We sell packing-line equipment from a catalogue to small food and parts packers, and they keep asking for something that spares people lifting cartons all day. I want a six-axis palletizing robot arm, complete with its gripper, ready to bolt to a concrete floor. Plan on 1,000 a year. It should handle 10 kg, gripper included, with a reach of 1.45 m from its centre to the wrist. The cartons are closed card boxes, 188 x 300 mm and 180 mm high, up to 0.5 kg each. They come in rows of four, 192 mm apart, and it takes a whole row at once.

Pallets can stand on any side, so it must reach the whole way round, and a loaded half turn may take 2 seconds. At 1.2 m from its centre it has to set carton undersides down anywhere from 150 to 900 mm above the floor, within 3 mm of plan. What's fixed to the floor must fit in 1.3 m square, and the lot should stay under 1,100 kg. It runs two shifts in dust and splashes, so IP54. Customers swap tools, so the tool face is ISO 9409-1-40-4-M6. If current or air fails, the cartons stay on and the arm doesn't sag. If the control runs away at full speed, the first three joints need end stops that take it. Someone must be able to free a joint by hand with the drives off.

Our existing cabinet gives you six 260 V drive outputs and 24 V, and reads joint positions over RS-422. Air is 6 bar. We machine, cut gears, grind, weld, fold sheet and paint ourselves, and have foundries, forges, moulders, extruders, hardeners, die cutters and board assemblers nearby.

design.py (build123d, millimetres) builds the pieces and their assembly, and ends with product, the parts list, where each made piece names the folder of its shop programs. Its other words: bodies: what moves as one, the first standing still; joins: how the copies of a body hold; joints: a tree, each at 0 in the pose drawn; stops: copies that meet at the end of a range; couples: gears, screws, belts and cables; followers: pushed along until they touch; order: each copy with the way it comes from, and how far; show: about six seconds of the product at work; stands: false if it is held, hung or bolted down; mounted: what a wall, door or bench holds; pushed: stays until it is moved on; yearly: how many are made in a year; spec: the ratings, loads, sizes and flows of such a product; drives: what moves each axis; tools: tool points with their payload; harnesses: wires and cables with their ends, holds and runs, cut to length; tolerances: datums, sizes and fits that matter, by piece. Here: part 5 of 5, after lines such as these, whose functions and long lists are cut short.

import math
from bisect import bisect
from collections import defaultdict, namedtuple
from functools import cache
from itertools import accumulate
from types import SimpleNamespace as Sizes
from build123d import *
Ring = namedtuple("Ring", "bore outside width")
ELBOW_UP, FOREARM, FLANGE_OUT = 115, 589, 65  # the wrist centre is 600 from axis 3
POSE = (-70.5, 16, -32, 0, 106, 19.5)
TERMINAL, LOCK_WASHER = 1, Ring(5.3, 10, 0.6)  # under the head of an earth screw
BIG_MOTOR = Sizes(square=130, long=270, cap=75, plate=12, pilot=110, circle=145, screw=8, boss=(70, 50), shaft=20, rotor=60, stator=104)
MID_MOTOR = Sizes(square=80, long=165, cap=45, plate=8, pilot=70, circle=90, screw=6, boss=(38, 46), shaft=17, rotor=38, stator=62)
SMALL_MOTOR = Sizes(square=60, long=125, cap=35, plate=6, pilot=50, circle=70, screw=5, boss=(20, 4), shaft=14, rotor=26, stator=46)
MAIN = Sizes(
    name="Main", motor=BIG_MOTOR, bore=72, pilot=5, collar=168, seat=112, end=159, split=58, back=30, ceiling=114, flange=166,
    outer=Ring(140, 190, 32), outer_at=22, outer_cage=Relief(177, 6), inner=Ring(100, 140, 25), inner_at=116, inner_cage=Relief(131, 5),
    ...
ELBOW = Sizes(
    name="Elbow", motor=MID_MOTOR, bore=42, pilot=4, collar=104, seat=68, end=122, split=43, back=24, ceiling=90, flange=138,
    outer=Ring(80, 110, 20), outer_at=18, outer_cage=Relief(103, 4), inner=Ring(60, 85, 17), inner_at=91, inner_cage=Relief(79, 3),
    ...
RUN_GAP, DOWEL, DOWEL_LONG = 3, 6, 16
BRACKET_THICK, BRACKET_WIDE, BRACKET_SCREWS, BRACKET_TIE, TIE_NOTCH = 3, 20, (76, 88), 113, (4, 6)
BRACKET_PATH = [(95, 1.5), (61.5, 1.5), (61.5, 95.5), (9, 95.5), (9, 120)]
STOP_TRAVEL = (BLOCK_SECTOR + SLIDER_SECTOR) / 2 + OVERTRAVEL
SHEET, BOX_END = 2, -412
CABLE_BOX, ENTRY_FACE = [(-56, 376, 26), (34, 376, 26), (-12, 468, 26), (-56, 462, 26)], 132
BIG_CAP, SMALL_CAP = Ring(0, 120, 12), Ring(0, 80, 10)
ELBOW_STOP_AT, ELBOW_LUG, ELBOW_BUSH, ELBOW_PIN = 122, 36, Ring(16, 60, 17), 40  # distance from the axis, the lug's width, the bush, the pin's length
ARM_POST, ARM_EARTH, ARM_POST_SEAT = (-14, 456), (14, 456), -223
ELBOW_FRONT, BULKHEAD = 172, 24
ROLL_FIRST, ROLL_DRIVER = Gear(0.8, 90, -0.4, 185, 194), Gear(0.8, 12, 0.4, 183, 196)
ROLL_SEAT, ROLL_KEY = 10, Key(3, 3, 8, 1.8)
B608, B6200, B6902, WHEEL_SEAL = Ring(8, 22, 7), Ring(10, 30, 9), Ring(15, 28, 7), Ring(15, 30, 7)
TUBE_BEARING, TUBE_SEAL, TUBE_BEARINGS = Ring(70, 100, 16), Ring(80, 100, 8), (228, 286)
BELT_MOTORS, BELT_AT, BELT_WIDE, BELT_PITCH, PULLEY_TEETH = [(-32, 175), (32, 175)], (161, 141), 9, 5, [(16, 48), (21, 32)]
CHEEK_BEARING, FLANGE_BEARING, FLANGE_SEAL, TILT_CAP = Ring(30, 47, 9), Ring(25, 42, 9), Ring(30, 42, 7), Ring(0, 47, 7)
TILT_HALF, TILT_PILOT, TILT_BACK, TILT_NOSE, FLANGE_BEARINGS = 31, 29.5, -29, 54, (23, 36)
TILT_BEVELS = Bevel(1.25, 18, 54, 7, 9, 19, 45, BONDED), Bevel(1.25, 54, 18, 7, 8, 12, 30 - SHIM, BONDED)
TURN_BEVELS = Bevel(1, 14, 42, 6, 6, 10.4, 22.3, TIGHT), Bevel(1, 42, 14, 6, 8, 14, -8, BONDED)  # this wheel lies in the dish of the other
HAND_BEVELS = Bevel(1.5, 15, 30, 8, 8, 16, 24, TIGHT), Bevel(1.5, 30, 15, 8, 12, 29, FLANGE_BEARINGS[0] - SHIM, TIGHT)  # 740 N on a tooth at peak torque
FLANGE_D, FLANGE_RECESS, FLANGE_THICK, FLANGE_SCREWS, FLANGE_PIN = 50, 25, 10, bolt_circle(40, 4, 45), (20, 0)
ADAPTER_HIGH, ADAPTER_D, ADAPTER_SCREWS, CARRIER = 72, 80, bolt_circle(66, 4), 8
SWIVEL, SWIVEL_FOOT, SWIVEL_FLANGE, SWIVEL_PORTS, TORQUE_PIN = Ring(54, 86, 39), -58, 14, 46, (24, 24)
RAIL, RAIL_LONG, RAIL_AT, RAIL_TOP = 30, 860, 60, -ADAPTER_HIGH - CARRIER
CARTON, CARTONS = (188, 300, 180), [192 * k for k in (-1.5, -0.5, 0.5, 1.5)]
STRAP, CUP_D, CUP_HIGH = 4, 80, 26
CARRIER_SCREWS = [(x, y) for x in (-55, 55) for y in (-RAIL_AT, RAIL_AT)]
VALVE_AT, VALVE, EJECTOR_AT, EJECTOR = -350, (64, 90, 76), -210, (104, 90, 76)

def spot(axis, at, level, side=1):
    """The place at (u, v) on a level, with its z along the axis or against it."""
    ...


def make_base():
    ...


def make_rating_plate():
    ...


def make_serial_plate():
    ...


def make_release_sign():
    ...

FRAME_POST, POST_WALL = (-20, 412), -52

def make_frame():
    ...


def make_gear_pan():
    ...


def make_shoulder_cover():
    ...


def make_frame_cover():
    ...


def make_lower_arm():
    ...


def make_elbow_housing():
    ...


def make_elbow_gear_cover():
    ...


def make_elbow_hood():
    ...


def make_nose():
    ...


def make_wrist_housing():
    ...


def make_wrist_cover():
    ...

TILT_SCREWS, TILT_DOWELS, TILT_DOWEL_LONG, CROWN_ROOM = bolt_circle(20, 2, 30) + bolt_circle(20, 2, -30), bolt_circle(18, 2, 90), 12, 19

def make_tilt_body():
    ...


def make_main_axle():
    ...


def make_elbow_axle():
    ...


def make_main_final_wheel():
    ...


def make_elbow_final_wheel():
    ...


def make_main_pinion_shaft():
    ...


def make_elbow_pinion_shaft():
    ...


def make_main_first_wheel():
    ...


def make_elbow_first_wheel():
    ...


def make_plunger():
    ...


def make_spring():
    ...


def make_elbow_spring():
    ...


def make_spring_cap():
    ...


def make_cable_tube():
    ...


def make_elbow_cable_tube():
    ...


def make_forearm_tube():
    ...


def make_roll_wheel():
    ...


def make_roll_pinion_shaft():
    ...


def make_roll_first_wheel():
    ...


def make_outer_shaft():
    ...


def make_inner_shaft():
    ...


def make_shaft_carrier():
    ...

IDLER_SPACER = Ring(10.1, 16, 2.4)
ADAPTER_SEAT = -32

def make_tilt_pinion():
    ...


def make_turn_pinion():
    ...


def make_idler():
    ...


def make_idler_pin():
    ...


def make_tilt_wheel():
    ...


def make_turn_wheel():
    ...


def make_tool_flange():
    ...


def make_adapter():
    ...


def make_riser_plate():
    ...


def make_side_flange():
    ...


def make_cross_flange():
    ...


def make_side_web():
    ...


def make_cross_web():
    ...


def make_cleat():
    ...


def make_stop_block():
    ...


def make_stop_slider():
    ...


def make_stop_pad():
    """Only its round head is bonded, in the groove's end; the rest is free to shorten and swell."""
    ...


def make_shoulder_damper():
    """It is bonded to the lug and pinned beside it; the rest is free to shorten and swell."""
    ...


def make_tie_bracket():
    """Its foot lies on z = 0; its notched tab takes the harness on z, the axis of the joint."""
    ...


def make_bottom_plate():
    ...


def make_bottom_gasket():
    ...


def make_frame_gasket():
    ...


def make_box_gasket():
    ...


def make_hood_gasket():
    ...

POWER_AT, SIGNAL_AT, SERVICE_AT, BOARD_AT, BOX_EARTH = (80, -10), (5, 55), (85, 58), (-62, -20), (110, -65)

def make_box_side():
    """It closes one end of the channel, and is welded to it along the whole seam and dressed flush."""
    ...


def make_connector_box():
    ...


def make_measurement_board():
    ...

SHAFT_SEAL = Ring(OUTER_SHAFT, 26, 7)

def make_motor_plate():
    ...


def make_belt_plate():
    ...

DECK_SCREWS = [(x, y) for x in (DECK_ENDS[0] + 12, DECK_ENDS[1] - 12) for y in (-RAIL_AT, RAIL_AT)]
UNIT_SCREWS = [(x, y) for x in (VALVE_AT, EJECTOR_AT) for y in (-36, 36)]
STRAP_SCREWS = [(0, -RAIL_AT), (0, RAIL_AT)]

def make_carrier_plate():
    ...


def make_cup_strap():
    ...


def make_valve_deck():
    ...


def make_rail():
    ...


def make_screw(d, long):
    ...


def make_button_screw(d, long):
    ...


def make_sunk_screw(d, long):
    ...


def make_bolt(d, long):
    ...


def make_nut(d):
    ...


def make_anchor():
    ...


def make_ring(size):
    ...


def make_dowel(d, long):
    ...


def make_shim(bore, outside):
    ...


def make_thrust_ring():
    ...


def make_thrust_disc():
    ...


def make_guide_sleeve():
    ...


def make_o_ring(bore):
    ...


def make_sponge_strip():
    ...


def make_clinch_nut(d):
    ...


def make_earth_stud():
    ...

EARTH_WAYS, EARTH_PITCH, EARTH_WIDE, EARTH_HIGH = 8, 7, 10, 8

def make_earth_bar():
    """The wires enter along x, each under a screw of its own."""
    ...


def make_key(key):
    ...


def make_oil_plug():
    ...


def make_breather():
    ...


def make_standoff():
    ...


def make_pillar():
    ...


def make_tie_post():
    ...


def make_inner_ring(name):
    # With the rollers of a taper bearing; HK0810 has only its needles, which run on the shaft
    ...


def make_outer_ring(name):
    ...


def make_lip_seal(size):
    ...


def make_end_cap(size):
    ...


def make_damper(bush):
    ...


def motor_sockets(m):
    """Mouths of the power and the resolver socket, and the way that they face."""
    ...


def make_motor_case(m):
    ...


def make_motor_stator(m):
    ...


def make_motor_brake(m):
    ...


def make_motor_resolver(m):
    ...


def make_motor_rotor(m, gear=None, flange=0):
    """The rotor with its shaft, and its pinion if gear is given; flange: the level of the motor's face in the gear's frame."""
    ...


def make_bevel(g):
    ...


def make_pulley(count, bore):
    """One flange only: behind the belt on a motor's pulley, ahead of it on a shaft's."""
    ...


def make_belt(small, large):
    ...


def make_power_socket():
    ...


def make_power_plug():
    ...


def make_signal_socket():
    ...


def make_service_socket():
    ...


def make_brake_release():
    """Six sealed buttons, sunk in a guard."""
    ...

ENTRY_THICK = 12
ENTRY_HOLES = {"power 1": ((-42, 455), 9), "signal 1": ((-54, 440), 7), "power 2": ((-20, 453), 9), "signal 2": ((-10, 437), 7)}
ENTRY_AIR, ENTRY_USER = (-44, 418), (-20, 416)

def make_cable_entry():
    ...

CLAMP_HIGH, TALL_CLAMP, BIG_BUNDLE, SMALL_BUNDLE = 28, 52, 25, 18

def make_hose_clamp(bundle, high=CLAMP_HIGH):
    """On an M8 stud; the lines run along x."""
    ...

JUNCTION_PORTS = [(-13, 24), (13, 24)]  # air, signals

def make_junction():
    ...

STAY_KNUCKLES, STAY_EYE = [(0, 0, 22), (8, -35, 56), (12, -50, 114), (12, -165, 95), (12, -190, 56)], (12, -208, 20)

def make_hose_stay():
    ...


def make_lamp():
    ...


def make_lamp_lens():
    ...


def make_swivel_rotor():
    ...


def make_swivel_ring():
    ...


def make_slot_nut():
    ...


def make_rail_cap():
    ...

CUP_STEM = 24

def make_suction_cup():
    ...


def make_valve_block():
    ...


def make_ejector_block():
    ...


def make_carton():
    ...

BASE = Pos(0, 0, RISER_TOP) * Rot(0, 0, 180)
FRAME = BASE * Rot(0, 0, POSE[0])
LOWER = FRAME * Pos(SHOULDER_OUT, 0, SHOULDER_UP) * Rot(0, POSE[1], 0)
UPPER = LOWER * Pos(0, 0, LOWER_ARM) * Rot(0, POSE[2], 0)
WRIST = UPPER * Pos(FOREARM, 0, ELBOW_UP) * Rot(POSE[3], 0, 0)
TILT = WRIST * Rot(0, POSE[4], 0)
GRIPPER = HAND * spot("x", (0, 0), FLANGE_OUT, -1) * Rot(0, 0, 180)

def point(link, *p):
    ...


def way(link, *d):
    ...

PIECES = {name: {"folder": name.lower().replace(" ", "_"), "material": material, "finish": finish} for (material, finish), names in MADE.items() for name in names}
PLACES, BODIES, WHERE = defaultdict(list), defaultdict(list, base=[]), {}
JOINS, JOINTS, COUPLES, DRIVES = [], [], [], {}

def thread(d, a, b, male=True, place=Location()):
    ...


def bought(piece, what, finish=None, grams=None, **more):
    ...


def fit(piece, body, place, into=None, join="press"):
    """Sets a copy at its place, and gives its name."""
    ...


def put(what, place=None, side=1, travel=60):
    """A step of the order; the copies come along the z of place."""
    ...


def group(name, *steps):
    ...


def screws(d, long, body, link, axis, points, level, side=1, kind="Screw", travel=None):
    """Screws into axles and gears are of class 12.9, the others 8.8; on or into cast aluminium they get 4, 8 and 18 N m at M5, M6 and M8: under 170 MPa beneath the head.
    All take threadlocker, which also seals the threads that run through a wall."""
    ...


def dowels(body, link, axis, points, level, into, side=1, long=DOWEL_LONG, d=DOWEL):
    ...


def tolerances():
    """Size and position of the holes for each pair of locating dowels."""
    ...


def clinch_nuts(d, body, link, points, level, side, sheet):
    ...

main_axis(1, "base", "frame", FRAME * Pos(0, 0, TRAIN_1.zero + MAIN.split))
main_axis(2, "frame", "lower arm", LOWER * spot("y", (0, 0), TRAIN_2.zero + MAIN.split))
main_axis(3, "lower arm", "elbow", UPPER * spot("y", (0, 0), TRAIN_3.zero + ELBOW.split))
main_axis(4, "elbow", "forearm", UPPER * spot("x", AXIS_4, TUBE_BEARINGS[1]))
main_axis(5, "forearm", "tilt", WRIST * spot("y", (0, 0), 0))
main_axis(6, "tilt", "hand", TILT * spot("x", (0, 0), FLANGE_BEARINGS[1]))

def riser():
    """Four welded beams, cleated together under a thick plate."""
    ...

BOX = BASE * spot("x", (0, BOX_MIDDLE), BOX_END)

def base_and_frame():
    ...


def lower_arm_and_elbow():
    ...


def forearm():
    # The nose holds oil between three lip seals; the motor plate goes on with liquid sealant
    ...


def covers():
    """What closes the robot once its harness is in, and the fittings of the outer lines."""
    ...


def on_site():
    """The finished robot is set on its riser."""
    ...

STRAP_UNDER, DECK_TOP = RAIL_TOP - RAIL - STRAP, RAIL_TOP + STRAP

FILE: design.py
def gripper():
    along = GRIPPER * spot("x", (0, 0), 0)
    adapter, deck = fit("Adapter", "hand", GRIPPER), fit("Valve deck", "hand", GRIPPER * Pos(0, 0, RAIL_TOP))
    rails = [fit("Rail", "hand", GRIPPER * spot("x", (y, RAIL_TOP - RAIL / 2), -RAIL_LONG / 2)) for y in (-RAIL_AT, RAIL_AT)]
    nut = bought("Slot nut", "T-slot nut M6, slot 8", "zinc steel", 9, threads=[thread(6, -0.4, -7.2, False)])
    under = [(x, y) for x in CARTONS for _, y in STRAP_SCREWS]
    nuts = sorted([(p, RAIL_TOP, 1) for p in CARRIER_SCREWS + DECK_SCREWS] + [(p, RAIL_TOP - RAIL, -1) for p in under])
    cap = bought("Rail cap", "end cap 30 x 30", "black plastic", 4)
    cup = bought("Suction cup", "bellows suction cup 80, polyurethane, with M12 stem", "#b9791e plastic", 70, threads=[thread(12, 0, CUP_STEM)])
    units = [fit(bought(piece, what, finish, grams), "hand", GRIPPER * Pos(x, 0, DECK_TOP)) for piece, what, finish, grams, x in (
        ("Valve block", "IO-Link valve terminal, 4 normally open valves 24 V 1 W, with sensor inputs and an unswitched air outlet", "#9a9890 plastic", 480, VALVE_AT),
        ("Ejector block", "manifold of 4 vacuum ejectors, each with non-return valve and vacuum sensor, and a normally closed blow-off valve 24 V 1 W with its own air inlet", "#dcdadc plastic", 560, EJECTOR_AT))]
    carton = bought("Carton", "carton 188 x 300 x 180", "#b88440 card", 400, prop=True, material="card")
    cups = [fit(cup, "hand", GRIPPER * Pos(x, 0, STRAP_UNDER)) for x in CARTONS]
    torque_pin = dowels("tilt", TILT, "x", [TORQUE_PIN], TILT_NOSE + 17, "Tilt body-1", long=50)
    # The ring's hole slides on the pin, which only keeps it from turning; the rotor is pressed on against the adapter's shoulder
    swivel = [fit(bought(f"Swivel {part}", "rotary feed-through, one air way and five slip rings", "aluminium", grams), body, link * Pos(0, 0, SWIVEL_FOOT), into)
              for part, grams, body, link, into in (("rotor", 170, "hand", GRIPPER, adapter), ("ring", 210, "tilt", TILT * Pos(FLANGE_OUT, 0, 0) * Rot(0, -90, 0), *torque_pin["put"]))]
    return [
        dowels("hand", GRIPPER, "z", [(-FLANGE_PIN[0], 0)], 0, "Tool flange-1", -1), torque_pin,
        group("adapter", put(adapter), put(swivel, GRIPPER, 1, 70)), put("@adapter", GRIPPER, -1),
        screws(6, 40, "hand", GRIPPER, "z", FLANGE_SCREWS, ADAPTER_SEAT, -1, travel=90),
        group("gripper", put(rails),
              *[put(fit(nut, "hand", GRIPPER * spot("z", *at)), along, 1, RAIL_LONG / 2 - at[0][0] + 20) for at in nuts],
              group("valve deck", put(deck), clinch_nuts(5, "hand", GRIPPER, UNIT_SCREWS, RAIL_TOP, -1, deck)), put("@valve deck", GRIPPER),
              put(fit("Carrier plate", "hand", GRIPPER * Pos(0, 0, RAIL_TOP)), GRIPPER),
              screws(6, 16, "hand", GRIPPER, "z", CARRIER_SCREWS, -ADAPTER_HIGH), screws(6, 12, "hand", GRIPPER, "z", DECK_SCREWS, DECK_TOP),
              put([fit("Cup strap", "hand", GRIPPER * Pos(x, 0, STRAP_UNDER)) for x in CARTONS], GRIPPER, -1),
              screws(6, 12, "hand", GRIPPER, "z", under, STRAP_UNDER, -1), put(cups, GRIPPER, -1),
              put([fit(bought("Nut M12", "ISO4032 M12"), "hand", GRIPPER * Pos(x, 0, RAIL_TOP - RAIL)) for x in CARTONS], GRIPPER, 1, 25),
              put(units, GRIPPER), screws(5, 14, "hand", GRIPPER, "z", UNIT_SCREWS, DECK_TOP + 8),
              *[put([fit(cap, "hand", GRIPPER * spot("x", (y, RAIL_TOP - RAIL / 2), side * RAIL_LONG / 2, side), rail) for y, rail in zip((-RAIL_AT, RAIL_AT), rails)], along, side) for side in (1, -1)]),
        put("@gripper", GRIPPER, -1), screws(6, 20, "hand", GRIPPER, "z", ADAPTER_SCREWS, RAIL_TOP, -1),
        put([fit(carton, "hand", GRIPPER * Pos(x, 0, STRAP_UNDER - CUP_HIGH)) for x in CARTONS], GRIPPER, -1)]


ORDER = [*riser(), group("robot", *base_and_frame(), *lower_arm_and_elbow(), *forearm(), *covers()), *on_site(), *gripper()]


# ================================================================ Wiring
# The drives, the 24 V supply, the contactors and the stop buttons are in the controller's cabinet; a stop cuts the phases and drops the brakes.
# Rails:       six inverter outputs, 3 x 260 V (axes 1 and 2: 7 A, 12 A peak; axis 3: 3 A, 5 A; axes 4 to 6: 1.5 A, 2.5 A);
#              24 V: brakes 3 A, fused at 4 A; lamp 0.1 A, measurement board 0.1 A and valves 0.2 A, each fused at 0.5 A; air at 6 bar.
# Earth:       through the power plug's two leading earth contacts, which also earth its hood: one to the connector box, one to the bar on the base's bare back face.
#              From the bar one wire runs to each motor and one to the lower arm; frame and elbow are earthed by their motors.
# Motor k:     phases from drive k, thermistor to its input: Floor power, Arm.
# Brake k:     from the brake contactor through button k of the release unit, which when pressed feeds it from the standing 24 V: Floor power, Arm.
# Resolver k:  J(k + 1) of the measurement board: Arm. The board reports over RS-422: Board link, Floor signal.
#              Each screen ends on the GND pin with that core
# Lamp:        from the motor contactor's auxiliary contact: Floor power, Arm.
# Valves:      one IO-Link port of class B: Floor user, Base user, Dress pack, Wrist pack, the swivel, Gripper cable.
#              Without current the ejectors go on drawing; without air their non-return valves hold the cups.
#              To let go, the four valves shut and the blow-off valve opens; Blow-off air feeds it from the terminal's standing 6 bar.
# Grip:        four vacuum sensors and the blow-off, on the valve terminal: Ejector cable.
def end(on, by, at, out, link=None, **more):
    """A plug or fitting, placed in its copy's frame or in a link's."""
    link = link or WHERE[on]
    return {"on": on, "by": by, "at": point(link, *at), "out": way(link, *out), **more}


def held(link, at, along, **how):
    return {**how, "at": point(link, *at), "along": way(link, *along)}


def clamped(copy):
    return held(WHERE[copy], (0, 0, CLAMP_HIGH), (1, 0, 0), by=copy)


def led(link, *points):
    return [point(link, *p) for p in points]


def cable(kind, d, a, b, nets=(), amps=0.1):
    colours = ("brown", "blue", "white", "green", "yellow", "grey", "pink")
    return {"kind": kind, "d": d, "from": a, "to": b, **({"cores": [[net, str(k + 1), str(k + 1), colours[k], amps] for k, net in enumerate(nets)]} if nets else {})}


def line(name, a, b, long, points, kind, d, nets=(), **more):
    """A harness of one cable or hose."""
    return {"name": name, **more, "ends": {"a": a, "b": b}, "runs": [["a", long, *points, "b"]], "cables": [cable(kind, d, "a", "b", nets)]}


MOTOR_CASES = [(DRIVES[k + 1]["by"][0], m) for k, m in enumerate((BIG_MOTOR, BIG_MOTOR, MID_MOTOR, SMALL_MOTOR, SMALL_MOTOR, SMALL_MOTOR))]
MOTOR_FEEDS = [("M17 8", "M12 8", "AWG18", 7, 0.8)] * 2 + [("Mini-Fit 2x4", "Micro-Fit 2x3", "AWG20", 3, 0.5)] + [("Micro-Fit 2x4", "Micro-Fit 2x3", "AWG22", 1.5, 0.3)] * 3
FLOOR_GAUGE = {"AWG18": "AWG16"}  # the floor cable packs all cores in one jacket, so the phases of motors 1 and 2 are a size larger there
LINK_NETS, VALVE_NETS = ("+24V", "GND", "TXA", "TXB", "RXA", "RXB"), ("LOGIC_24V", "VALVE_24V", "LOGIC_0V", "IO_LINK", "VALVE_0V")
GRIP_NETS = ("SENSOR_24V", "SENSOR_0V", "BLOW_OFF", "GRIP1", "GRIP2", "GRIP3", "GRIP4")
POWER_PLUG, EARTH_PINS = "heavy-duty 52", (51, 52)  # two inserts of 25 poles; their earth contacts, which make first and break last, are counted after the poles
INSIDE, WIRE = {"after": "@upper arm"}, "PTFE flex 600 V"
UP, DOWN, LEFT, AHEAD, BACK = (0, 0, 1), (0, 0, -1), (0, 1, 0), (1, 0, 0), (-1, 0, 0)


def power_wires():
    """(net, the far pin, size, colour, amps) for each pin of the power socket."""
    wires = []
    for k, (_, _, gauge, amps, brake) in enumerate(MOTOR_FEEDS, 1):
        feed = [("U", 1, gauge, "brown", amps), ("V", 2, gauge, "black", amps), ("W", 3, gauge, "grey", amps),
                ("BRAKE_RETURN", 6, "AWG22", "blue", brake), ("PTC", 7, "AWG24", "white", 0.01), ("PTC_RETURN", 8, "AWG24", "violet", 0.01)]
        wires += [(f"{net}{k}", f"m{k}.{pin}", *rest) for net, pin, *rest in feed]
    wires += [("BRAKES", "release.7", "AWG20", "red", 3), ("RELEASE_24V", "release.8", "AWG20", "orange", 0.8),
              ("LAMP", "lamp.1", "AWG24", "orange", 0.1), ("LAMP_RETURN", "lamp.2", "AWG24", "blue", 0.1)]
    return dict(enumerate(wires, 1)) | {pin: ("PE", far, "AWG16", "green-yellow", 0) for pin, far in zip(EARTH_PINS, (f"earth bar.{EARTH_WAYS}", "box earth.1"))}


def arm_harness():
    """Fine-stranded PTFE wires and screened torsion cables. They are tied on both sides of each lined hollow axle and twist loose in it; braid and sleeve in the arm are slack."""
    ends = {"power": end("Connector box-1", POWER_PLUG, (*POWER_AT, 14), UP, drawn="Power socket-1", amps=10),
            "lamp": end("Lamp-1", "JST XH 2", (0, 0, -14), DOWN),
            "release": end("Brake release-1", "Micro-Fit 2x4", (-25, 0, -14), DOWN, row=way(BOX, *AHEAD)),
            "box earth": end("Earth stud-1", "ring M5", (0, 0, SHEET), BACK, row=way(BOX, *UP)),
            "earth bar": end("Earth bar-1", "ferrule", (-EARTH_WIDE / 2, 0, 3.5), BACK, row=way(BASE, *UP), pitch=EARTH_PITCH),
            "arm earth": end("Earth screw-1", "ring M5", (0, 0, -TERMINAL - LOCK_WASHER.width), LEFT, row=way(WHERE["Earth screw-1"], *UP))}
    for k, ((case, m), (power, signal, *_)) in enumerate(zip(MOTOR_CASES, MOTOR_FEEDS), 1):
        mouths, out = motor_sockets(m)
        for name, by, mouth in zip("mr", (power, signal), mouths):
            ends[f"{name}{k}"] = end(case, by, mouth, out, row=way(WHERE[case], *(AHEAD if m is SMALL_MOTOR else UP)), keyed=f"coding pin {k}")
        ends[f"j{k}"] = {"board": "Measurement board-1", "ref": f"J{k + 1}", "keyed": f"colour sleeve {k}"}
    holds = {"board": held(BASE, (-300, 10, 60), AHEAD), "fork": held(BASE, (-215, -75, 75), AHEAD),
             **{name: held(WHERE[copy], (x, 0, BRACKET_TIE), UP, tie=copy) for name, copy, x in (("base", "Tie bracket-1", 0), ("elbow", "Tie bracket-2", 1.5))},
             "frame": held(FRAME, (FRAME_POST[0] + 12, -8, FRAME_POST[1] - 4), (1, 0, 3), tie="Tie post-1"),
             "arm": held(LOWER, (ARM_POST[0] + 11, -190, ARM_POST[1]), UP, tie="Tie post-2"),
             "branches": held(WHERE["Tie bracket-2"], (60, -16, 70), DOWN, tie="Tie bracket-2"),
             **{name: held(FRAME, (x, ENTRY_FACE + ENTRY_THICK / 2, z), LEFT, by="Cable entry-1") for name, ((x, z), _) in ENTRY_HOLES.items()}}
    # The bow in the base lets the connector box come 120 out, for the board and its cell.
    runs = [*[[f"j{k}", 120, "board"] for k in range(1, 7)], ["board", 140, "fork"], {"via": ["power", 275, *led(BASE, (-305, 5, 115)), "fork", 270, *led(BASE, (-120, -40, 40), (-35, -8, 22)), "base"], "cover": "ties"},
            ["power", 135, *led(BOX, (72, -35, 45), (65, -65, 15)), "box earth"], {"via": ["earth bar", 255, *led(BASE, (-322, 70, 128), (-275, -10, 115)), "fork"], "cover": "ties"},
            {"via": ["release", 250, *led(BASE, (-345, -60, 125), (-290, -20, 100)), "fork"], "cover": "sleeve"},
            ["arm", 95, *led(LOWER, (0, -205, 425), (14, -218, 428)), "arm earth"],
            ["base", 370, *led(BASE, (0, -4, 200), (0, -4, 340)), "frame"],
            {"via": ["frame", 885, *led(FRAME, (20, -15, 448), (80, -5, 465), (120, 38, 476), (148, 10, 486), (150, -100, 486)),
                     *led(LOWER, (0, -190, 3), (0, -212, 70), (0, -200, 250)), "arm"], "cover": "braid"},
            {"via": ["arm", 560, *led(LOWER, (0, -198, 655), (0, -190, 690), (0, -165, 700)), *led(UPPER, (0, -70, 0), (0, 40, 0)), "elbow"], "cover": "sleeve"},
            ["elbow", 150, *led(UPPER, (-18, 154, 25)), "branches"],
            *[["frame", 185, *led(FRAME, (x * 0.4, 25, z + 4), (x, 85, z)), name] for name, ((x, z), _) in ENTRY_HOLES.items()],
            {"via": ["power 1", 290, *led(FRAME, (-80, 212, 505), (-135, 175, 585)), "m1"], "cover": "conduit 6"},
            {"via": ["signal 1", 320, *led(FRAME, (-70, 225, 500), (-110, 175, 590)), "r1"], "cover": "conduit 4.5"},
            {"via": ["power 2", 250, *led(FRAME, (40, 225, 440)), "m2"], "cover": "conduit 6"},
            {"via": ["signal 2", 260, *led(FRAME, (50, 225, 410)), "r2"], "cover": "conduit 4.5"},
            {"via": ["branches", 310, *led(UPPER, (-40, 40, 75), (-30, 55, 120), (20, 88, 150), (95, 86, 175)), "lamp"], "cover": "sleeve"}]
    for k, (power, signal, *points) in enumerate(((235, 240, (-42, 35, 25), (-45, 70, -5), (-35, 130, -25)), (105, 105, (-20, 38, 44)),
                                                  (215, 205, (-48, 25, 70), (-50, -10, 120), (-48, -28, 160)), (190, 180, (-48, 35, 75), (-48, 30, 120), (-48, 32, 160))), 3):
        runs += [{"via": ["branches", power, *led(UPPER, *points), f"m{k}"], "cover": "sleeve"}, ["branches", signal, *led(UPPER, *points), f"r{k}"]]
    wires = [[net, f"power.{pin}", far, f"{gauge} {WIRE} {colour}", amps] for pin, (net, far, gauge, colour, amps) in power_wires().items()]
    for k, (_, _, gauge, _, brake) in enumerate(MOTOR_FEEDS, 1):
        wires += [[f"BRAKE{k}", f"release.{k}", f"m{k}.5", f"AWG22 {WIRE} red", brake], ["PE", f"earth bar.{k}", f"m{k}.4", f"{gauge} {WIRE} green-yellow", 0]]
    wires.append(["PE", "earth bar.7", "arm earth.1", f"AWG20 {WIRE} green-yellow", 0])
    return {"name": "Arm", **INSIDE, "ends": ends, "holds": holds, "runs": runs, "wires": wires,
            "cables": [cable("6x0.08 screened twisted-pair torsion robot cable", 3.2, f"j{k}", f"r{k}", ("EXC", "GND", f"SIN{k}", "MID", f"COS{k}", "MID"), 0.02) for k in range(1, 7)]}


def entry_port(at, by, side):
    return end("Cable entry-1", by, (at[0], ENTRY_FACE + (ENTRY_THICK + 4 if side > 0 else -6), at[1]), (0, side, 0))


def junction_ports(side):
    return [end("Junction-1", by, (x, 32 * side, z), (0, side, 0)) for (x, z), by in zip(JUNCTION_PORTS, ("fitting", "M12 5"))]


def pack(name, ends, holds, runs, hose, lead):
    """An air hose and the valves' cable side by side."""
    return {"name": name, "ends": dict(zip(("air in", "in", "air out", "out"), ends)), "holds": holds, "runs": runs,
            "cables": [cable(*hose, "air in", "air out"), cable(*lead, "in", "out", VALVE_NETS, 0.2)]}


def dress_pack():
    holds = {f"c{k}": clamped(f"Hose clamp {BIG_BUNDLE}-{k}") for k in range(1, 6)}
    round_frame = led(FRAME, (-60, 205, 400), (-125, 234, 362), (-230, 195, 318), (-272, 90, 288))
    round_arm = led(LOWER, (30, -290, 690), (140, -270, 760), (205, -170, 765))
    runs = [["air in", 515, *round_frame, "c1"], ["in", 490, *round_frame[1:], "c1"],
            {"via": ["c1", 412, *led(FRAME, (-235, -90, 280), (-120, -165, 264)), "c2", 530, *led(FRAME, (70, -280, 365), (130, -345, 500)), "c3"], "cover": "white ties"},
            ["c3", 285, *led(LOWER, (52, -264, 300)), "c4"], {"via": ["c4", 163, "c5"], "cover": "spiral"},
            ["c5", 610, *round_arm, "air out"], ["c5", 550, *round_arm, "out"]]
    return pack("Dress pack", [entry_port(ENTRY_AIR, "fitting", 1), entry_port(ENTRY_USER, "M12 5", 1), *junction_ports(1)], holds, runs,
                ("orange PU hose 14x10", 14), ("5x0.5 black robot cable", 8))


PORT_HIGH, BLOW_OFF_HIGH = 23, 33


def wrist_lines():
    """A loop that winds round the forearm, a loop beside axis 5, and the swivel for axis 6."""
    holds = {"clamp": clamped(f"Hose clamp {SMALL_BUNDLE}-1"), "forearm": clamped(f"Hose clamp {SMALL_BUNDLE}-2")}
    round_nose = led(UPPER, (214, 150, -5), (214, 197, 96), (214, 166, 185), (200, 107, 243))
    round_forearm, round_wrist = led(UPPER, (280, 140, 365), (305, 80, 255), (290, -60, 205), (320, -100, 170)), led(WRIST, (-160, 120, 50), (-50, 160, -20))
    runs = [["air in", 515, *round_nose, "clamp"], ["in", 415, *led(UPPER, (225, 125, 20), (215, 125, 130), (175, 110, 240)), "clamp"],
            ["clamp", 930, *led(UPPER, (205, -10, 305), (200, 55, 375)), point(WHERE["Hose stay-1"], *STAY_EYE), *round_forearm, "forearm"], ["forearm", 470, *round_wrist, "air out"], ["forearm", 440, *round_wrist, "out"]]
    ring, rotor, valves = [[end(on, by, (x, y, z), (0, y, 0)) for x, by in ((-9, "fitting"), (9, "M8 5"))] for on, y, z in (
        ("Swivel ring-1", SWIVEL_PORTS, 27), ("Swivel rotor-1", -SWIVEL_PORTS, SWIVEL_FLANGE / 2), ("Valve block-1", -29, PORT_HIGH))]
    hose, lead = ("black PU hose 10x7", 10), ("5x0.25 yellow robot cable", 5)
    return [pack("Wrist pack", [*junction_ports(-1), *ring], holds, runs, hose, lead),
            line("Gripper air", rotor[0], valves[0], 430, led(GRIPPER, (-70, -88, -60), (-300, -80, -60)), *hose),
            line("Gripper cable", rotor[1], valves[1], 400, led(GRIPPER, (-50, -100, -42), (-290, -85, -42)), *lead, VALVE_NETS),
            line("Ejector cable", *[end(on, "M8 8", (0, 29, PORT_HIGH), LEFT) for on in ("Valve block-1", "Ejector block-1")], 200, (), "7x0.14 black cable", 4.5, GRIP_NETS)]

def vacuum_lines():
    """Each valve feeds one ejector, and each ejector draws on one cup; a fifth hose passes the valves by and feeds the blow-off."""
    def over_carrier(side, onward):
        return [175, *led(GRIPPER, (-55, 44 * side, 5 - ADAPTER_HIGH)), "tape", onward, *led(GRIPPER, (55, 44 * side, 8 - ADAPTER_HIGH))]

    lines, hose = [], ("black PU hose 6x4", 6)
    for k, (y, face, side, via) in enumerate(((-22, -1, 0, [54]), (-11, 1, 0, [82]), (11, 1, 1, over_carrier(1, 150)), (22, 1, -1, over_carrier(-1, 325))), 1):
        valve, inlet = end("Valve block-1", "fitting", (VALVE[0] / 2, y, PORT_HIGH), AHEAD), end("Ejector block-1", "fitting", (-EJECTOR[0] / 2, y, PORT_HIGH), BACK)
        port = end("Ejector block-1", "fitting", (face * EJECTOR[0] / 2, 18 * side, PORT_HIGH), (face, 0, 0))
        cup = end(f"Suction cup-{k}", "fitting", (0, 0, CUP_STEM), UP, after="Nut M12-1")
        holds = {"tape": held(GRIPPER, (0, 54 * side, 3 - ADAPTER_HIGH), AHEAD, by="tape", on="Carrier plate-1")} if side else {}
        lines += [line(f"Air {k}", valve, inlet, 57, (), *hose), line(f"Vacuum {k}", port, cup, via[0], via[1:], *hose, holds=holds)]
    standing = end("Valve block-1", "fitting", (VALVE[0] / 2, 0, BLOW_OFF_HIGH), AHEAD), end("Ejector block-1", "fitting", (-EJECTOR[0] / 2, 0, BLOW_OFF_HIGH), BACK)
    return [*lines, line("Blow-off air", *standing, 57, (), *hose)]


def base_lines():
    """From the sockets on the connector box inward, and outward over the floor to the cabinet."""
    def far(y):
        return {"by": "open", "at": [950, y, 12], "out": BACK}

    def service(x, by, side):
        return end("Service socket-1", by, (x, 0, 20 if side > 0 else -14), (0, 0, side))

    to_the_neck, tie = led(BASE, (-280, 110, 135), (-170, 95, 45)), held(WHERE["Tie bracket-1"], (BRACKET_PATH[1][0], 13, 84), (-2, 0, -3), tie="Tie bracket-1")
    power = line("Floor power", end("Power socket-1", POWER_PLUG, (0, 0, 108), UP, drawn="Power plug-1", amps=10), far(40), 800,
                 [[620, -120, 310], [650, -190, 150], [700, -130, 20]], "grey screened motor cable", 20)
    power["cables"][0]["cores"] = [[net, str(pin), str(pin), f"{colour} {FLOOR_GAUGE.get(gauge, gauge)}", amps] for pin, (net, _, gauge, colour, amps) in power_wires().items()]
    return [
        line("Board link", end("Connector box-1", "M23 12", (*SIGNAL_AT, 10), UP, drawn="Signal socket-1"), {"board": "Measurement board-1", "ref": "J1"}, 140,
             led(BOX, (-10, 38, 70)), "6x0.14 screened twisted-pair cable", 3.6, LINK_NETS, after="@connector box"),
        line("Base air", service(-16, "fitting", -1), entry_port(ENTRY_AIR, "fitting", -1), 900,
             [*to_the_neck, *led(BASE, (-50, 55, 70), (4, 18, 170)), point(FRAME, -6, 18, 360)], "blue PU hose 8x6", 8, **INSIDE),
        line("Base user", service(16, "M12 5", -1), entry_port(ENTRY_USER, "M12 5", -1), 410,
             [*to_the_neck, "tie", 475, point(BASE, -8, 20, 200), point(FRAME, 6, 18, 360)], "5x0.25 torsion robot cable", 5, VALVE_NETS, holds={"tie": tie}, **INSIDE),
        power,
        line("Floor signal", end("Signal socket-1", "M23 12", (0, 0, 18), UP), far(80), 830, [[620, -30, 380], [720, -80, 200], [730, -20, 20]], "6x0.5 grey screened twisted-pair cable", 12, LINK_NETS),
        line("Floor user", service(16, "M12 5", 1), far(110), 730, [[600, -70, 390], [780, 60, 120]], "5x0.5 black cable", 8, VALVE_NETS),
        line("Floor air", service(-16, "fitting", 1), far(140), 775, [[600, 10, 380], [760, 120, 120]], "blue PU hose 8x6", 8)]


HARNESSES = [arm_harness(), *base_lines(), dress_pack(), *wrist_lines(), *vacuum_lines()]


def copies(piece, shape):
    return [place * shape for place in PLACES[piece]]


def pose(*angles):
    return {f"axis {k + 1}": angle - POSE[k] for k, angle in enumerate(angles)}


if __name__ == "__main__":
    assembly = Compound(children=[
        *copies("Side web", make_side_web()),  # Side web
        *copies("Side flange", make_side_flange()),  # Side flange
        *copies("Cross web", make_cross_web()),  # Cross web
        *copies("Cross flange", make_cross_flange()),  # Cross flange
        *copies("Cleat", make_cleat()),  # Cleat
        *copies("Bolt M16x35", make_bolt(16, 35)),  # Bolt M16x35
        *copies("Nut M16", make_nut(16)),  # Nut M16
        *copies("Floor anchor", make_anchor()),  # Floor anchor
        *copies("Riser plate", make_riser_plate()),  # Riser plate
        *copies("Bolt M20x80", make_bolt(20, 80)),  # Bolt M20x80
        *copies("Nut M20", make_nut(20)),  # Nut M20
        *copies("Guide sleeve", make_guide_sleeve()),  # Guide sleeve
        *copies("Base", make_base()),  # Base
        *copies("Frame", make_frame()),  # Frame
        *copies("Gear pan", make_gear_pan()),  # Gear pan
        *copies("Main axle", make_main_axle()),  # Main axle
        *copies("Main final wheel", make_main_final_wheel()),  # Main final wheel
        *copies("Main pinion shaft", make_main_pinion_shaft()),  # Main pinion shaft
        *copies("Main first wheel", make_main_first_wheel()),  # Main first wheel
        *copies("Lip seal 100x120", make_lip_seal(MAIN.inner_seal)),  # Lip seal 100x120
        *copies("Shim 177x189", make_shim(177, 189)),  # Shim 177x189
        *copies("Thrust disc", make_thrust_disc()),  # Thrust disc
        *copies("Dowel 10x24", make_dowel(*MAIN.rim_dowel)),  # Dowel 10x24
        *copies("Bearing 32920 inner ring", make_inner_ring("32920")),  # Bearing 32920 inner ring
        *copies("Bearing 32920 outer ring", make_outer_ring("32920")),  # Bearing 32920 outer ring
        *copies("Key 8x18", make_key(MAIN.key)),  # Key 8x18
        *copies("Bearing NU2203 inner ring", make_inner_ring("NU2203")),  # Bearing NU2203 inner ring
        *copies("Bearing NU2203 outer ring", make_outer_ring("NU2203")),  # Bearing NU2203 outer ring
        *copies("Screw M8x30", make_screw(8, 30)),  # Screw M8x30
        *copies("Bearing 32928 inner ring", make_inner_ring("32928")),  # Bearing 32928 inner ring
        *copies("Bearing 32928 outer ring", make_outer_ring("32928")),  # Bearing 32928 outer ring
        *copies("Dowel 6x16", make_dowel(6, 16)),  # Dowel 6x16
        *copies("Bearing NU2204 inner ring", make_inner_ring("NU2204")),  # Bearing NU2204 inner ring
        *copies("Bearing NU2204 outer ring", make_outer_ring("NU2204")),  # Bearing NU2204 outer ring
        *copies("Lip seal 140x160", make_lip_seal(MAIN.outer_seal)),  # Lip seal 140x160
        *copies("Oil plug", make_oil_plug()),  # Oil plug
        *copies("Breather", make_breather()),  # Breather
        *copies("Screw M8x35", make_screw(8, 35)),  # Screw M8x35
        *copies("Plunger", make_plunger()),  # Plunger
        *copies("Spring", make_spring()),  # Spring
        *copies("Elbow spring", make_elbow_spring()),  # Elbow spring
        *copies("Spring cap", make_spring_cap()),  # Spring cap
        *copies("Main motor case", make_motor_case(BIG_MOTOR)),  # Main motor case
        *copies("Main motor stator", make_motor_stator(BIG_MOTOR)),  # Main motor stator
        *copies("Main motor brake", make_motor_brake(BIG_MOTOR)),  # Main motor brake
        *copies("Main motor resolver", make_motor_resolver(BIG_MOTOR)),  # Main motor resolver
        *copies("Main motor rotor", make_motor_rotor(BIG_MOTOR, MAIN.driver, MAIN.flange)),  # Main motor rotor
        *copies("O-ring 105", make_o_ring(105)),  # O-ring 105
        *copies("Screw M8x25", make_screw(8, 25)),  # Screw M8x25
        *copies("Shoulder cover", make_shoulder_cover()),  # Shoulder cover
        *copies("Tie post", make_tie_post()),  # Tie post
        *copies("Tie bracket", make_tie_bracket()),  # Tie bracket
        *copies("Connector box", make_connector_box()),  # Connector box
        *copies("Box side", make_box_side()),  # Box side
        *copies("Earth bar", make_earth_bar()),  # Earth bar
        *copies("Power socket", make_power_socket()),  # Power socket
        *copies("Signal socket", make_signal_socket()),  # Signal socket
        *copies("Service socket", make_service_socket()),  # Service socket
        *copies("Brake release", make_brake_release()),  # Brake release
        *copies("Release sign", make_release_sign()),  # Release sign
        *copies("Cable tube", make_cable_tube()),  # Cable tube
        *copies("Elbow cable tube", make_elbow_cable_tube()),  # Elbow cable tube
        *copies("Stop block", make_stop_block()),  # Stop block
        *copies("Stop slider", make_stop_slider()),  # Stop slider
        *copies("Stop pad", make_stop_pad()),  # Stop pad
        *copies("Rating plate", make_rating_plate()),  # Rating plate
        *copies("Serial plate", make_serial_plate()),  # Serial plate
        *copies("Screw M10x35", make_screw(10, 35)),  # Screw M10x35
        *copies("Bottom gasket", make_bottom_gasket()),  # Bottom gasket
        *copies("Bottom plate", make_bottom_plate()),  # Bottom plate
        *copies("Button screw M5x10", make_button_screw(5, 10)),  # Button screw M5x10
        *copies("Washer M16", make_ring(Ring(17, 30, 3))),  # Washer M16
        *copies("Screw M16x80", make_screw(16, 80)),  # Screw M16x80
        *copies("Hose clamp 25", make_hose_clamp(BIG_BUNDLE)),  # Hose clamp 25
        *copies("Toothed washer", make_ring(LOCK_WASHER)),  # Toothed washer
        *copies("Earth screw", make_screw(5, 8)),  # Earth screw
        *copies("Box gasket", make_box_gasket()),  # Box gasket
        *copies("Clinch nut M4", make_clinch_nut(4)),  # Clinch nut M4
        *copies("Earth stud", make_earth_stud()),  # Earth stud
        *copies("Nut M5", make_nut(5)),  # Nut M5
        *copies("Standoff", make_standoff()),  # Standoff
        *copies("Measurement board", make_measurement_board()),  # Measurement board
        *copies("Screw M3x6", make_screw(3, 6)),  # Screw M3x6
        *copies("Screw M4x8", make_screw(4, 8)),  # Screw M4x8
        *copies("Lower arm", make_lower_arm()),  # Lower arm
        *copies("Elbow housing", make_elbow_housing()),  # Elbow housing
        *copies("Elbow gear cover", make_elbow_gear_cover()),  # Elbow gear cover
        *copies("Elbow axle", make_elbow_axle()),  # Elbow axle
        *copies("Elbow final wheel", make_elbow_final_wheel()),  # Elbow final wheel
        *copies("Elbow pinion shaft", make_elbow_pinion_shaft()),  # Elbow pinion shaft
        *copies("Elbow first wheel", make_elbow_first_wheel()),  # Elbow first wheel
        *copies("Lip seal 60x75", make_lip_seal(ELBOW.inner_seal)),  # Lip seal 60x75
        *copies("Shim 103x109", make_shim(103, 109)),  # Shim 103x109
        *copies("Bearing NU203 inner ring", make_inner_ring("NU203")),  # Bearing NU203 inner ring
        *copies("Bearing NU203 outer ring", make_outer_ring("NU203")),  # Bearing NU203 outer ring
        *copies("Bearing 32912 inner ring", make_inner_ring("32912")),  # Bearing 32912 inner ring
        *copies("Bearing 32912 outer ring", make_outer_ring("32912")),  # Bearing 32912 outer ring
        *copies("Key 6x14", make_key(ELBOW.key)),  # Key 6x14
        *copies("Screw M6x20", make_screw(6, 20)),  # Screw M6x20
        *copies("Bearing 32916 inner ring", make_inner_ring("32916")),  # Bearing 32916 inner ring
        *copies("Bearing 32916 outer ring", make_outer_ring("32916")),  # Bearing 32916 outer ring
        *copies("Lip seal 80x100", make_lip_seal(TUBE_SEAL)),  # Lip seal 80x100
        *copies("Screw M6x25", make_screw(6, 25)),  # Screw M6x25
        *copies("Elbow motor case", make_motor_case(MID_MOTOR)),  # Elbow motor case
        *copies("Elbow motor stator", make_motor_stator(MID_MOTOR)),  # Elbow motor stator
        *copies("Elbow motor brake", make_motor_brake(MID_MOTOR)),  # Elbow motor brake
        *copies("Elbow motor resolver", make_motor_resolver(MID_MOTOR)),  # Elbow motor resolver
        *copies("Elbow motor rotor", make_motor_rotor(MID_MOTOR, ELBOW.driver, ELBOW.flange)),  # Elbow motor rotor
        *copies("O-ring 65", make_o_ring(65)),  # O-ring 65
        *copies("Shoulder damper", make_shoulder_damper()),  # Shoulder damper
        *copies("Elbow stop pin", make_dowel(ELBOW_BUSH.bore, ELBOW_PIN)),  # Elbow stop pin
        *copies("Elbow damper", make_damper(ELBOW_BUSH)),  # Elbow damper
        *copies("Nose", make_nose()),  # Nose
        *copies("Motor plate", make_motor_plate()),  # Motor plate
        *copies("Forearm tube", make_forearm_tube()),  # Forearm tube
        *copies("Roll wheel", make_roll_wheel()),  # Roll wheel
        *copies("Roll pinion shaft", make_roll_pinion_shaft()),  # Roll pinion shaft
        *copies("Roll first wheel", make_roll_first_wheel()),  # Roll first wheel
        *copies("Wrist motor case", make_motor_case(SMALL_MOTOR)),  # Wrist motor case
        *copies("Wrist motor stator", make_motor_stator(SMALL_MOTOR)),  # Wrist motor stator
        *copies("Wrist motor brake", make_motor_brake(SMALL_MOTOR)),  # Wrist motor brake
        *copies("Wrist motor resolver", make_motor_resolver(SMALL_MOTOR)),  # Wrist motor resolver
        *copies("Wrist motor rotor with pinion", make_motor_rotor(SMALL_MOTOR, ROLL_DRIVER, ELBOW_FRONT)),  # Wrist motor rotor with pinion
        *copies("O-ring 45", make_o_ring(45)),  # O-ring 45
        *copies("Screw M5x14", make_screw(5, 14)),  # Screw M5x14
        *copies("Wrist housing", make_wrist_housing()),  # Wrist housing
        *copies("Tilt body", make_tilt_body()),  # Tilt body
        *copies("Tool flange", make_tool_flange()),  # Tool flange
        *copies("Tilt wheel", make_tilt_wheel()),  # Tilt wheel
        *copies("Turn wheel", make_turn_wheel()),  # Turn wheel
        *copies("Hand bevel pinion", make_bevel(HAND_BEVELS[0])),  # Hand bevel pinion
        *copies("Hand bevel wheel", make_bevel(HAND_BEVELS[1])),  # Hand bevel wheel
        *copies("Shim 12x29", make_shim(12, 29)),  # Shim 12x29
        *copies("Idler pin", make_idler_pin()),  # Idler pin
        *copies("Idler", make_idler()),  # Idler
        *copies("Idler spacer", make_ring(IDLER_SPACER)),  # Idler spacer
        *copies("Tilt pinion", make_tilt_pinion()),  # Tilt pinion
        *copies("Outer shaft", make_outer_shaft()),  # Outer shaft
        *copies("Tilt bevel pinion", make_bevel(TILT_BEVELS[0])),  # Tilt bevel pinion
        *copies("Tilt bevel wheel", make_bevel(TILT_BEVELS[1])),  # Tilt bevel wheel
        *copies("Wrist cover", make_wrist_cover()),  # Wrist cover
        *copies("Shim 8x12", make_shim(8, 12)),  # Shim 8x12
        *copies("Bearing 608 inner ring", make_inner_ring("608")),  # Bearing 608 inner ring
        *copies("Bearing 608 outer ring", make_outer_ring("608")),  # Bearing 608 outer ring
        *copies("Bearing 6200 inner ring", make_inner_ring("6200")),  # Bearing 6200 inner ring
        *copies("Bearing 6200 outer ring", make_outer_ring("6200")),  # Bearing 6200 outer ring
        *copies("Bearing 698 inner ring", make_inner_ring("698")),  # Bearing 698 inner ring
        *copies("Bearing 698 outer ring", make_outer_ring("698")),  # Bearing 698 outer ring
        *copies("Bearing 61807 inner ring", make_inner_ring("61807")),  # Bearing 61807 inner ring
        *copies("Bearing 61807 outer ring", make_outer_ring("61807")),  # Bearing 61807 outer ring
        *copies("Dowel 3x8", make_dowel(3, 8)),  # Dowel 3x8
        *copies("Button screw M3x10", make_button_screw(3, 10)),  # Button screw M3x10
        *copies("Turn pinion", make_turn_pinion()),  # Turn pinion
        *copies("Inner shaft", make_inner_shaft()),  # Inner shaft
        *copies("Turn bevel pinion", make_bevel(TURN_BEVELS[0])),  # Turn bevel pinion
        *copies("Turn bevel wheel", make_bevel(TURN_BEVELS[1])),  # Turn bevel wheel
        *copies("Bearing 71905 inner ring", make_inner_ring("71905")),  # Bearing 71905 inner ring
        *copies("Bearing 71905 outer ring", make_outer_ring("71905")),  # Bearing 71905 outer ring
        *copies("Shim 25x29", make_shim(25, 29)),  # Shim 25x29
        *copies("Lip seal 30x42", make_lip_seal(FLANGE_SEAL)),  # Lip seal 30x42
        *copies("Gear washer", make_ring(Ring(5.3, 15, 1))),  # Gear washer
        *copies("Screw M5x12", make_screw(5, 12)),  # Screw M5x12
        *copies("Bearing 61806 inner ring", make_inner_ring("61806")),  # Bearing 61806 inner ring
        *copies("Bearing 61806 outer ring", make_outer_ring("61806")),  # Bearing 61806 outer ring
        *copies("End cap 47", make_end_cap(TILT_CAP)),  # End cap 47
        *copies("Bearing 61906 inner ring", make_inner_ring("61906")),  # Bearing 61906 inner ring
        *copies("Bearing 61906 outer ring", make_outer_ring("61906")),  # Bearing 61906 outer ring
        *copies("Screw M5x30", make_screw(5, 30)),  # Screw M5x30
        *copies("Dowel 6x12", make_dowel(DOWEL, TILT_DOWEL_LONG)),  # Dowel 6x12
        *copies("Shaft carrier", make_shaft_carrier()),  # Shaft carrier
        *copies("Bearing HK0810 inner ring", make_inner_ring("HK0810")),  # Bearing HK0810 inner ring
        *copies("Bearing HK0810 outer ring", make_outer_ring("HK0810")),  # Bearing HK0810 outer ring
        *copies("Thrust ring", make_thrust_ring()),  # Thrust ring
        *copies("Wrist motor rotor", make_motor_rotor(SMALL_MOTOR)),  # Wrist motor rotor
        *copies("Washer M4", make_ring(Ring(4.3, 9, 0.8))),  # Washer M4
        *copies("Screw M4x12", make_screw(4, 12)),  # Screw M4x12
        *copies("Pulley 16 bore 14", make_pulley(16, 14)),  # Pulley 16 bore 14
        *copies("Pulley 48 bore 15", make_pulley(48, 15)),  # Pulley 48 bore 15
        *copies("Belt 305", make_belt(*PULLEY_TEETH[0])),  # Belt 305
        *copies("Belt 270", make_belt(*PULLEY_TEETH[1])),  # Belt 270
        *copies("Pulley 21 bore 14", make_pulley(21, 14)),  # Pulley 21 bore 14
        *copies("Pulley 32 bore 8", make_pulley(32, 8)),  # Pulley 32 bore 8
        *copies("Bearing 6902 inner ring", make_inner_ring("6902")),  # Bearing 6902 inner ring
        *copies("Bearing 6902 outer ring", make_outer_ring("6902")),  # Bearing 6902 outer ring
        *copies("Bearing 71914 inner ring", make_inner_ring("71914")),  # Bearing 71914 inner ring
        *copies("Bearing 71914 outer ring", make_outer_ring("71914")),  # Bearing 71914 outer ring
        *copies("Shim 70x80", make_shim(70, 80)),  # Shim 70x80
        *copies("Screw M5x20", make_screw(5, 20)),  # Screw M5x20
        *copies("Key 3x8", make_key(ROLL_KEY)),  # Key 3x8
        *copies("Dowel 6x24", make_dowel(6, 24)),  # Dowel 6x24
        *copies("Lip seal 15x30", make_lip_seal(WHEEL_SEAL)),  # Lip seal 15x30
        *copies("Lip seal 15x26", make_lip_seal(SHAFT_SEAL)),  # Lip seal 15x26
        *copies("Pillar", make_pillar()),  # Pillar
        *copies("Belt plate", make_belt_plate()),  # Belt plate
        *copies("Sunk screw M5x16", make_sunk_screw(5, 16)),  # Sunk screw M5x16
        *copies("Screw M8x40", make_screw(8, 40)),  # Screw M8x40
        *copies("Lamp", make_lamp()),  # Lamp
        *copies("Lamp lens", make_lamp_lens()),  # Lamp lens
        *copies("Power plug", make_power_plug()),  # Power plug
        *copies("Cable entry", make_cable_entry()),  # Cable entry
        *copies("Frame gasket", make_frame_gasket()),  # Frame gasket
        *copies("Frame cover", make_frame_cover()),  # Frame cover
        *copies("Screw M5x16", make_screw(5, 16)),  # Screw M5x16
        *copies("End cap 120", make_end_cap(BIG_CAP)),  # End cap 120
        *copies("End cap 80", make_end_cap(SMALL_CAP)),  # End cap 80
        *copies("Hood gasket", make_hood_gasket()),  # Hood gasket
        *copies("Sponge strip", make_sponge_strip()),  # Sponge strip
        *copies("Elbow hood", make_elbow_hood()),  # Elbow hood
        *copies("Junction", make_junction()),  # Junction
        *copies("Hose stay", make_hose_stay()),  # Hose stay
        *copies("Hose clamp 18", make_hose_clamp(SMALL_BUNDLE, TALL_CLAMP)),  # Hose clamp 18
        *copies("Adapter", make_adapter()),  # Adapter
        *copies("Valve deck", make_valve_deck()),  # Valve deck
        *copies("Rail", make_rail()),  # Rail
        *copies("Valve block", make_valve_block()),  # Valve block
        *copies("Ejector block", make_ejector_block()),  # Ejector block
        *copies("Suction cup", make_suction_cup()),  # Suction cup
        *copies("Dowel 6x50", make_dowel(6, 50)),  # Dowel 6x50
        *copies("Swivel rotor", make_swivel_rotor()),  # Swivel rotor
        *copies("Swivel ring", make_swivel_ring()),  # Swivel ring
        *copies("Screw M6x40", make_screw(6, 40)),  # Screw M6x40
        *copies("Slot nut", make_slot_nut()),  # Slot nut
        *copies("Clinch nut M5", make_clinch_nut(5)),  # Clinch nut M5
        *copies("Carrier plate", make_carrier_plate()),  # Carrier plate
        *copies("Screw M6x16", make_screw(6, 16)),  # Screw M6x16
        *copies("Screw M6x12", make_screw(6, 12)),  # Screw M6x12
        *copies("Cup strap", make_cup_strap()),  # Cup strap
        *copies("Nut M12", make_nut(12)),  # Nut M12
        *copies("Rail cap", make_rail_cap()),  # Rail cap
        *copies("Carton", make_carton()),  # Carton
    ])

product = {
    "name": "Six-axis palletizing robot, 10 kg, 1.45 m",
    "yearly": 1000,
    "pieces": PIECES,
    "bodies": dict(BODIES),
    "joins": JOINS,
    "tolerances": tolerances(),
    # The ranges are the bare arm's. With this gripper and axis 5 past 90, the program keeps the rails off the upper arm.
    "joints": JOINTS,
    "couples": COUPLES,
    "followers": [{"joint": "stop slider", "between": ["Stop slider-1", "Stop block-1"], "pushed": True}],
    "stops": [{"joint": "stop slider", "at": side * STOP_TRAVEL, "between": ["Stop slider-1", f"Stop pad-{k}"]} for k, side in ((1, -1), (2, 1))],
    "drives": [DRIVES[k] for k in sorted(DRIVES)],
    "tools": [{"on": "Tool flange-1", "at": point(GRIPPER, 0, 0, 0), "payload_kg": 10}],
    "harnesses": HARNESSES,
    "order": ORDER,
    "show": [{"move": pose(POSE[0], 38, -8, 0, 60, POSE[5]), "seconds": 1},
             {"move": pose(-50, 8, -22, 0, 104, 30), "seconds": 1},
             {"move": pose(15, 58, 2, 0, 30, 105), "seconds": 1.6},
             {"move": pose(60, 10, -20, 30, 85, 60), "seconds": 1.2},
             {"move": pose(150, 52, -6, 0, 44, -30), "seconds": 1.5},
             {"move": pose(*POSE), "seconds": 2}],
    # It is bolted down, and has no guards of its own: the cell's safeguard stops it when a person comes near.
    "stands": False,
    "mounted": ["Side flange-1", "Side flange-3", *[f"Floor anchor-{k}" for k in range(1, 5)]],
    "spec": {"grams": 970000, "ip": 54, "mates": [["Tool flange-1", "PCD 40"]]},
}
